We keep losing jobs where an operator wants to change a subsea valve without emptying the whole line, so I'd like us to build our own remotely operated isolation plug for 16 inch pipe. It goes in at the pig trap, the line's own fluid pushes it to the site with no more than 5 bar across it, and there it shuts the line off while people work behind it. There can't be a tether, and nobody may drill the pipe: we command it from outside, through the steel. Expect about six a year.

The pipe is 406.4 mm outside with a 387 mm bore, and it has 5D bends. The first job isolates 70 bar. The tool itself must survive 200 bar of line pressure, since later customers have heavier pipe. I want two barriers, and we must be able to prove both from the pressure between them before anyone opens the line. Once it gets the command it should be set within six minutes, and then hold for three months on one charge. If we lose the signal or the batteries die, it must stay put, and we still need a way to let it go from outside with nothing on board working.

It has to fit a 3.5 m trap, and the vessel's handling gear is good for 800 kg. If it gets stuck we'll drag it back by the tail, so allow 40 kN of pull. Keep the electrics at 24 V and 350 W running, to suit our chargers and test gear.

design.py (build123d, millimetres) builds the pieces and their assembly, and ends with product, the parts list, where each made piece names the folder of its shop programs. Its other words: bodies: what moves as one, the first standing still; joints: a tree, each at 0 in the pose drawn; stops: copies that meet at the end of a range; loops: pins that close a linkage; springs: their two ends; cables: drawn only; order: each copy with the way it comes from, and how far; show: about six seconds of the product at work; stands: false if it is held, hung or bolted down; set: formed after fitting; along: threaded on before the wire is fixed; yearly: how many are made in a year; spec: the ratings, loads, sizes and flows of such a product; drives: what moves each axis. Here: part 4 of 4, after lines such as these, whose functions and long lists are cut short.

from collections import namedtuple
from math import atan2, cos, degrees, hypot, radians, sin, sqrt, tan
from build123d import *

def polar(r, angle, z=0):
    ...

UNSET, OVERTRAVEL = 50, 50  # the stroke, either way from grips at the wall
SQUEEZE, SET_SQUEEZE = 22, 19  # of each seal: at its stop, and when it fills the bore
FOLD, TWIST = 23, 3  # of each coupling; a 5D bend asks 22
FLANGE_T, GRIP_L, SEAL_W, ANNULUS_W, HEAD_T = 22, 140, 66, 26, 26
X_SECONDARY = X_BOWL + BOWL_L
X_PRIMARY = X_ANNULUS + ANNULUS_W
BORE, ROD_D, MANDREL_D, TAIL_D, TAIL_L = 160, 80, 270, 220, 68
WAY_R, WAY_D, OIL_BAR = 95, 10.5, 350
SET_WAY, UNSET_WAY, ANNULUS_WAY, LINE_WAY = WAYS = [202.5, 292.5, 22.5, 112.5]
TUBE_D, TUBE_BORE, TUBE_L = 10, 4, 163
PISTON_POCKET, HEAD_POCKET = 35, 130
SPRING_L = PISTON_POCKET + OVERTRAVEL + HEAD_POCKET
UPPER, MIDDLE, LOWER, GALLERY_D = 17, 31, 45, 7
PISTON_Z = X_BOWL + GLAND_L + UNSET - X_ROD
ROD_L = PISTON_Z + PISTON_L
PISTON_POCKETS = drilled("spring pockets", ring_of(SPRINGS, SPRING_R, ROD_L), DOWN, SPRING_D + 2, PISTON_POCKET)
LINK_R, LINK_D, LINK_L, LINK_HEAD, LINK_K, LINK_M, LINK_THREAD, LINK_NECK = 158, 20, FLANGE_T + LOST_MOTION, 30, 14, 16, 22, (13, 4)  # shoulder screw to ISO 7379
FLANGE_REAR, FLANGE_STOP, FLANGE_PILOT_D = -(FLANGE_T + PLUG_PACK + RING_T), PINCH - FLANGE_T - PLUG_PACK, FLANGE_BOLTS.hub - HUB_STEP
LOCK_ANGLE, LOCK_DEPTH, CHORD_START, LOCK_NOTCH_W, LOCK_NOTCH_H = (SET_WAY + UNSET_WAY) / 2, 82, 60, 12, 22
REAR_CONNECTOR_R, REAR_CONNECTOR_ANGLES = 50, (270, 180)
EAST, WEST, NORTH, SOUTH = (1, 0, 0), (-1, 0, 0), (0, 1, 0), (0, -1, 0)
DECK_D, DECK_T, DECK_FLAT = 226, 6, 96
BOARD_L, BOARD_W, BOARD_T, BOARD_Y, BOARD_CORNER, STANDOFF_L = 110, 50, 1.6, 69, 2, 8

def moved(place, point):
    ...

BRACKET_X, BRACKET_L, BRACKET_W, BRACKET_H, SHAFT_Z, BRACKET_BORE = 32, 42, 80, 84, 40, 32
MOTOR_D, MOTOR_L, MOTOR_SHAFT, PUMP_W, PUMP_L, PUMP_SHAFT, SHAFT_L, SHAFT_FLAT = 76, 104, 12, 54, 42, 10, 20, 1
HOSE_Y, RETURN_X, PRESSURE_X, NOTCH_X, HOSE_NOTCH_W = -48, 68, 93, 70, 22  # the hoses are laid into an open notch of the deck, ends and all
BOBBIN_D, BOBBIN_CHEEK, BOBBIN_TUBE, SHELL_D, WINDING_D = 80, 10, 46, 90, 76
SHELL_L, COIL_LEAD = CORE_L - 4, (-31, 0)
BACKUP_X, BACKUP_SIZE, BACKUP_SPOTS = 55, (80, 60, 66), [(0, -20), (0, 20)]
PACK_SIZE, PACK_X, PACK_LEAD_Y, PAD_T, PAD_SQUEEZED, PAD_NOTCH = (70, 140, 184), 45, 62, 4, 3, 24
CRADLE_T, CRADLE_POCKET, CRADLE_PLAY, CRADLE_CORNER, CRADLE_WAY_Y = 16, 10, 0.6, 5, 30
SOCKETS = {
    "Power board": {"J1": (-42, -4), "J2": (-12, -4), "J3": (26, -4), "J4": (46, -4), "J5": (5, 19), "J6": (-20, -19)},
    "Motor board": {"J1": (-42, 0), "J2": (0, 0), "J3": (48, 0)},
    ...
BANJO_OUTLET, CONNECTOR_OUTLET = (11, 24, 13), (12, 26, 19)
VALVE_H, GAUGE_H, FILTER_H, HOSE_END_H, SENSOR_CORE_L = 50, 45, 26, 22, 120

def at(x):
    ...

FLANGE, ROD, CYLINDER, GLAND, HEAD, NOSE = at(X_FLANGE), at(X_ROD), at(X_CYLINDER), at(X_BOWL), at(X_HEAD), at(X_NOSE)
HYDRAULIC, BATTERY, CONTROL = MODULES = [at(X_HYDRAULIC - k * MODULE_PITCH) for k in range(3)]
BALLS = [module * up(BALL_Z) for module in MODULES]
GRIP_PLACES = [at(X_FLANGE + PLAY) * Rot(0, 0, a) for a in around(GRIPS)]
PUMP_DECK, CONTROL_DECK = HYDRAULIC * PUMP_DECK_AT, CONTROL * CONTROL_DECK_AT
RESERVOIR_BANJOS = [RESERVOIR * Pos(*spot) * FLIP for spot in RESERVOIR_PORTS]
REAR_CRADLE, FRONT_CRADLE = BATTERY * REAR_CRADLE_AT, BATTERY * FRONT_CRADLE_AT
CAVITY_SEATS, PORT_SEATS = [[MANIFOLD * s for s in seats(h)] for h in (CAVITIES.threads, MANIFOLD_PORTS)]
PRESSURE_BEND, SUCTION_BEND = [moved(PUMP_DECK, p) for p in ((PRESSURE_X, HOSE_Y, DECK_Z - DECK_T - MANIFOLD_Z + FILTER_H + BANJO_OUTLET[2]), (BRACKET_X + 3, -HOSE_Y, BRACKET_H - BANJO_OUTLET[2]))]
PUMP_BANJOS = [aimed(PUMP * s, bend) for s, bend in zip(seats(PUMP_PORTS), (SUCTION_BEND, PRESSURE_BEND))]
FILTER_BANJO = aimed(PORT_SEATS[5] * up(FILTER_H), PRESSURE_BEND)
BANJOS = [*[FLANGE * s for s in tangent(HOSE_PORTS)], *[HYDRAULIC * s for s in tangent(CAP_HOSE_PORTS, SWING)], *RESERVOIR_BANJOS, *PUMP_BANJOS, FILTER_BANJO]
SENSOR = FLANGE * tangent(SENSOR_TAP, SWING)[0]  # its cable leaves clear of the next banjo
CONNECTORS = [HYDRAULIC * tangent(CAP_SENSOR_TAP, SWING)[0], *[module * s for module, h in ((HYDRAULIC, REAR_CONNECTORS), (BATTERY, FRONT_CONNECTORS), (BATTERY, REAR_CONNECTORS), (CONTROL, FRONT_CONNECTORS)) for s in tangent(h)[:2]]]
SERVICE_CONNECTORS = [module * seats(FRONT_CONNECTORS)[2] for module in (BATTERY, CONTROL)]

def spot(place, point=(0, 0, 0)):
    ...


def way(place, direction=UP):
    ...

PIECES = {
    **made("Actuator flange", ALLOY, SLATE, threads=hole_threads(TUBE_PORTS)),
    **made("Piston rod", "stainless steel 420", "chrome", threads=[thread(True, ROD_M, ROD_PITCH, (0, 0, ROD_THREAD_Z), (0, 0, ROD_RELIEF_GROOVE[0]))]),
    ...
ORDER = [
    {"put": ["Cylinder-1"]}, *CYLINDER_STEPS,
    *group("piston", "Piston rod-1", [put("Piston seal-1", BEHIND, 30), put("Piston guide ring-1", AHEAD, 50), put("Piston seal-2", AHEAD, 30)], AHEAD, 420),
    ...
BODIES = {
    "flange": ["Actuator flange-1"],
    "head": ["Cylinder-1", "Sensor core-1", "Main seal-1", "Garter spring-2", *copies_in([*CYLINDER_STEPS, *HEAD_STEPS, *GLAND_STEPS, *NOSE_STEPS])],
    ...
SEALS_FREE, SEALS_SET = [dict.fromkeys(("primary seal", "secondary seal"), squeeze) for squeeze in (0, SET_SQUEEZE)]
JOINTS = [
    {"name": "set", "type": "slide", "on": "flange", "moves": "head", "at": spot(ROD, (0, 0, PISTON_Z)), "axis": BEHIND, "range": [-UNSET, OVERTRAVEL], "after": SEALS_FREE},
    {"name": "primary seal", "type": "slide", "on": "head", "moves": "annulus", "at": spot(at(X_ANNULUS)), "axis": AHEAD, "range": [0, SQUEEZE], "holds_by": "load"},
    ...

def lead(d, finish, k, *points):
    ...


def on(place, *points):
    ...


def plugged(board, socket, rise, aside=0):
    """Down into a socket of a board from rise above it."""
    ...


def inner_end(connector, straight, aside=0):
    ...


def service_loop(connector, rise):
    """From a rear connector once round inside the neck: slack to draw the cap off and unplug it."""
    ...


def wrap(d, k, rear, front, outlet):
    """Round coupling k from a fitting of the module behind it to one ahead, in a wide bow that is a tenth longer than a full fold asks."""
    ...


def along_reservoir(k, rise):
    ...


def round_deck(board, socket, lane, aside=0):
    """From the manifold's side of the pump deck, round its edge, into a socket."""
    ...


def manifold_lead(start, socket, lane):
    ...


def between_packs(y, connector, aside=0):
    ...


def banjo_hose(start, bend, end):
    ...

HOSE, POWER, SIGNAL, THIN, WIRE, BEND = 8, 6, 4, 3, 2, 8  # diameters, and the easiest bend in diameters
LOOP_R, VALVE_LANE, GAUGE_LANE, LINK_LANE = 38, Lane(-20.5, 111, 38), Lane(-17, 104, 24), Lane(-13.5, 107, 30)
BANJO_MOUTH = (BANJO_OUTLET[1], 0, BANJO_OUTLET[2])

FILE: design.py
# Rails. Two 24 V packs of 20 A feed the power board through an ideal diode each. The shorting plug on the battery module's
# service connector is the main switch; with it off, a charger on that connector gives the packs 3 A, fused at 4 A. From the power board:
#   24 V, fused at 20 A, forward over coupling 2 to the motor board, whose MOSFET runs the pump motor (13 A, 19 A at peak);
#     from that board, fused at 3 A, to the valve board: five 0.5 A solenoid outputs, and six 4 to 20 mA inputs for the
#     five transducers and, over coupling 1, the stroke sensor. Its controller also gives the motor board its pulses;
#   24 V, fused at 3 A, back over coupling 3 to the controller board;
#     from that board to the modem board, whose bridge drives the coil with 1 A and whose amplifier listens on it.
#     The bridge has a store of its own behind a diode, which takes the coil's energy back at each reversal.
#     Diodes clamp the amplifier's inputs to its rails while the bridge sends.
#   The emergency battery is armed and charged at the control module's service connector, and held off until the main rail
#     falls under 20 V. Then it feeds controller and modem and, fused at 1.5 A on the CAN cable's fourth core, the valve board.
#   5 V is made on each board that needs it: 0.5 A on the controller and valve boards, 0.1 A on the others.
#   One CAN pair runs through all three modules, from the controller board to the valve board.
#   Between readings the sensor loops are off and the CAN nodes sleep: about 12 mA, or four months on a charge.
# Stop. Nobody can reach a button in a pipe: a stop command, a lost signal or a watchdog drops every output, so that the
# motor stops and the valves shut. The shut valves are the brake, and need no power.
# Oil. The cylinder is filled and bled at two test couplings under the nose plate. To set, the set valve lets the pump into the
# set line and through the lock valve; over 230 bar, which no line reaches, it opens the holding valve that drains the unset line.
# So a leaking hose can neither set the plug nor drop it: the lock valve keeps the set side's oil, and the hose fuses the pipe's fluid out.
# To unset, the pipe behind is brought back to pressure; the release valve drains the set line, and the unset valve lets the
# pump open the lock valve and drive the piston back, with the unset relief as its limit. The springs only help it.
# Trapped oil that warms leaves by the lock valve, the set holding valve and the unset relief.
# Back-up. The back-up valve needs no pump and runs on the emergency battery; with no power at all, raising the pipe behind
# 15 bar over the line ahead shears the trip valve's pin, which arms it; letting that pipe down to within 2 bar of the line opens it.
# Pigging takes 2 to 5 bar, and a pressure that both sides share does not load the pin.
# Either lets the pipe behind, through the strainer, open the set holding valve and the lock valve and drive the piston back:
# it pushes on four times the area that the line has on the rod. The lock valve's orifice meters the clean oil that leaves.
# At rest the drain valve keeps their pilot gallery open to the tank, so that no trapped pressure holds the set holding valve open; their flow shuts it.
# Tank. The two bladders hold 2.6 l and are filled to 0.5. A set adds the rod's 0.44 l and a back-up release the set side's 1.33 l;
# over the whole stroke they add 2.01 l. Any more leaves by the tank relief.
# The vent valve bleeds the annulus, whose gauge then proves both seals. The line's gauge and the trip valve read through the
# isolator's piston, so that no passage leads past the seals: a burst hose lets out 15 cm3 of oil. That leg is filled at the third
# test coupling and bled at the screw on the hydraulic cap; its sliding tube gives the isolator 8 cm3 over the stroke.
# The four hoses over coupling 1 are armoured with stainless braid.
CABLES = [
    *[wrap(HOSE, 0, BANJOS[4 + k], BANJOS[k], BANJO_OUTLET) for k in range(4)],  # set, unset, annulus, line
    wrap(POWER, 0, CONNECTORS[0], SENSOR, CONNECTOR_OUTLET),
    *[wrap(HOSE, k, CONNECTORS[4 * k - 1 + j], CONNECTORS[4 * k - 3 + j], CONNECTOR_OUTLET) for k in (1, 2) for j in range(2)],  # 24 V, CAN
    lead(POWER, "red plastic", 0, *along_reservoir(0, 20), *plugged("Motor board", "J1", 36)),
    lead(SIGNAL, "violet plastic", 0, *along_reservoir(1, 28), *plugged("Valve board", "J2", 36)),
    lead(POWER, "red plastic", 0, moved(PUMP_DECK, (0, MOTOR_D / 2, SHAFT_Z)), *plugged("Motor board", "J2", SHAFT_Z - STANDOFF_L)),
    lead(THIN, "grey plastic", 0, *round_deck("Motor board", "J3", LINK_LANE)[::-1], *round_deck("Valve board", "J1", LINK_LANE, aside=12)),
    *[manifold_lead(moved(place, (0, 0, VALVE_H)), socket, VALVE_LANE) for place, socket in zip(CAVITY_SEATS, ("J3", "J5", "J7", "J6", "J4"))],
    *[manifold_lead(moved(place, (0, 0, GAUGE_H)), socket, GAUGE_LANE) for place, socket in zip(PORT_SEATS, ("J9", "J13", "J12", "J10", "J11"))],
    manifold_lead(inner_end(CONNECTORS[0], 0)[0], "J8", GAUGE_LANE),
    banjo_hose(RESERVOIR_BANJOS[0], SUCTION_BEND, PUMP_BANJOS[0]), banjo_hose(PUMP_BANJOS[1], PRESSURE_BEND, FILTER_BANJO),  # suction, pressure
    lead(POWER, "black rubber", 0, *on(PORT_SEATS[6], (0, 0, HOSE_END_H), (0, 0, HOSE_END_H + 12)), *on(PUMP_DECK, (RETURN_X, HOSE_Y, -18), (RETURN_X, HOSE_Y, BRACKET_H - BANJO_OUTLET[2])),
         moved(RESERVOIR_BANJOS[1], BANJO_MOUTH)),  # return
    *[lead(POWER, "red plastic", 1, *on(REAR_CRADLE, (x, PACK_LEAD_Y, CRADLE_POCKET - CRADLE_T - PAD_SQUEEZED), (x, PACK_LEAD_Y, STANDOFF_L + rise)), *plugged("Power board", socket, rise))
      for x, socket, rise in ((PACK_X, "J2", 64), (-PACK_X, "J1", 46))],
    lead(POWER, "red plastic", 1, *plugged("Power board", "J3", 37)[::-1], *between_packs(0, CONNECTORS[3])),
    lead(POWER, "orange plastic", 1, *plugged("Power board", "J5", 37)[::-1], *between_packs(CRADLE_WAY_Y - 2, SERVICE_CONNECTORS[0], -1.5)),  # main switch
    lead(THIN, "orange plastic", 1, *plugged("Power board", "J6", 37)[::-1], *between_packs(CRADLE_WAY_Y + 5, SERVICE_CONNECTORS[0], 3.5)),  # charger
    lead(SIGNAL, "red plastic", 1, *service_loop(CONNECTORS[5], 20), *on(BATTERY, polar(REAR_CONNECTOR_R, REAR_CONNECTOR_ANGLES[0], 40), polar(REAR_CONNECTOR_R, REAR_CONNECTOR_ANGLES[0], 120)), *plugged("Power board", "J4", 24)),
    lead(SIGNAL, "violet plastic", 1, *service_loop(CONNECTORS[6], 28), *on(BATTERY, polar(REAR_CONNECTOR_R, REAR_CONNECTOR_ANGLES[1], 50)), *between_packs(-CRADLE_WAY_Y, CONNECTORS[4])),
    *[lead(SIGNAL, finish, 2, *inner_end(connector, 100), *plugged("Controller board", socket, 70))
      for connector, socket, finish in ((CONNECTORS[7], "J2", "red plastic"), (CONNECTORS[8], "J1", "violet plastic"), (SERVICE_CONNECTORS[1], "J6", "orange plastic"))],
    lead(SIGNAL, "red plastic", 2, moved(CONTROL_DECK, (SOCKETS["Controller board"]["J4"][0], BACKUP_SIZE[1] / 2, STANDOFF_L + 36)), *plugged("Controller board", "J4", 36)),
    lead(SIGNAL, "grey plastic", 2, *plugged("Controller board", "J3", 42)[::-1], *plugged("Modem board", "J1", 42)),
    *[lead(WIRE, finish, 2, *on(CONTROL_DECK, *[(COIL_LEAD[0] + x, 0, z) for z in (-DECK_T - BOBBIN_CHEEK, STANDOFF_L + 28)], (COIL_LEAD[0] - 12 + x, -BOARD_Y + 18, STANDOFF_L + 28)), *plugged("Modem board", "J2", 28, -x))
      for x, finish in ((-1.25, "red plastic"), (1.25, "black plastic"))],
]

product = {
    "name": "Tetherless pipeline isolation plug, 16 inch, four modules",
    "yearly": 6,
    "pieces": PIECES,
    "bodies": BODIES,
    "joints": JOINTS,
    "stops": [{"joint": "set", "at": -UNSET, "between": ["Piston rod-1", "Gland-1"]}, {"joint": "set", "at": OVERTRAVEL, "between": ["Piston rod-1", "Pressure head-1"]},
              {"joint": "primary seal", "at": 0, "between": ["Lock bowl-1", "Gland-1"]}, {"joint": "secondary seal", "at": SQUEEZE, "between": ["Lock bowl-1", "Cylinder-1"]}],
    "loops": [{"between": ["flange", f"grip {k + 1}"], "type": "slot", "at": spot(place, (LINK_R, 0, -FLANGE_T / 2)), "axis": way(place), "along": way(place, EAST)} for k, place in enumerate(GRIP_PLACES)],
    "springs": [{"copy": f"Return spring-{k + 1}", "from": ["flange", spot(ROD, (x, y, z - PISTON_POCKET))], "to": ["head", spot(ROD, (x, y, z - PISTON_POCKET + SPRING_L))]} for k, (x, y, z) in enumerate(PISTON_POCKETS.points)]
    + [{"copy": f"Main seal-{k + 1}", "from": [rear, spot(at(x))], "to": [front, spot(at(x + SEAL_W))]} for k, (x, rear, front) in enumerate([(X_PRIMARY, "annulus", "head"), (X_SECONDARY, "bowl", "annulus")])],
    # 350 bar on the 15,080 mm2 round the rod; 0.3 l/min moves it 0.33 mm/s. The lock valve traps the oil.
    "drives": [{"joint": "set", "by": ["Piston rod-1", "Cylinder-1"], "rated": 528000, "peak": 528000, "speed": 0.33, "brake": True},
               {"joint": "pump", "by": ["Motor-1", "Motor shaft-1"], "rated": 2.3, "peak": 3.5, "speed": 6000, "brake": False}],
    "cables": CABLES,
    "order": ORDER,
    "stands": False,  # the pipe holds it all round
    "show": [{"move": {"set": -UNSET, **SEALS_FREE, "pump": 1440}, "seconds": 1.2},
             *[{"move": {**SEALS_FREE, **{f"coupling {k + 1}.tilt": angle for k in range(len(BALLS))}}, "seconds": 1.1} for angle in (FOLD - 1, 0)],
             {"move": {"set": 0, **SEALS_FREE, "pump": 2880}, "seconds": 1.4},
             {"move": {"set": 2 * SET_SQUEEZE, **SEALS_SET, "pump": 3960}, "seconds": 1.4}],
    "spec": {"grams": 630000,
             "volts": 24, "watts": 350, "loads": [{"in": "Cylinder-1", "bar": OIL_BAR}],
             "flows": [{"of": "oil", "bar": OIL_BAR, "in": spot(FLANGE, inlet), "out": spot(ROD, polar(BORE / 2 - 10, angle, z)), "bore": TUBE_BORE}  # from the lock valve's nose, and from the unset hose
                       for inlet, angle, z in ((polar(WAY_R, LOCK_ANGLE, FLANGE_REAR + LOWER), SET_WAY, PISTON_Z - UNSET / 2), (polar(WAY_R, UNSET_WAY, FLANGE_REAR + UPPER), UNSET_WAY, ROD_L + OVERTRAVEL / 2))]},
}
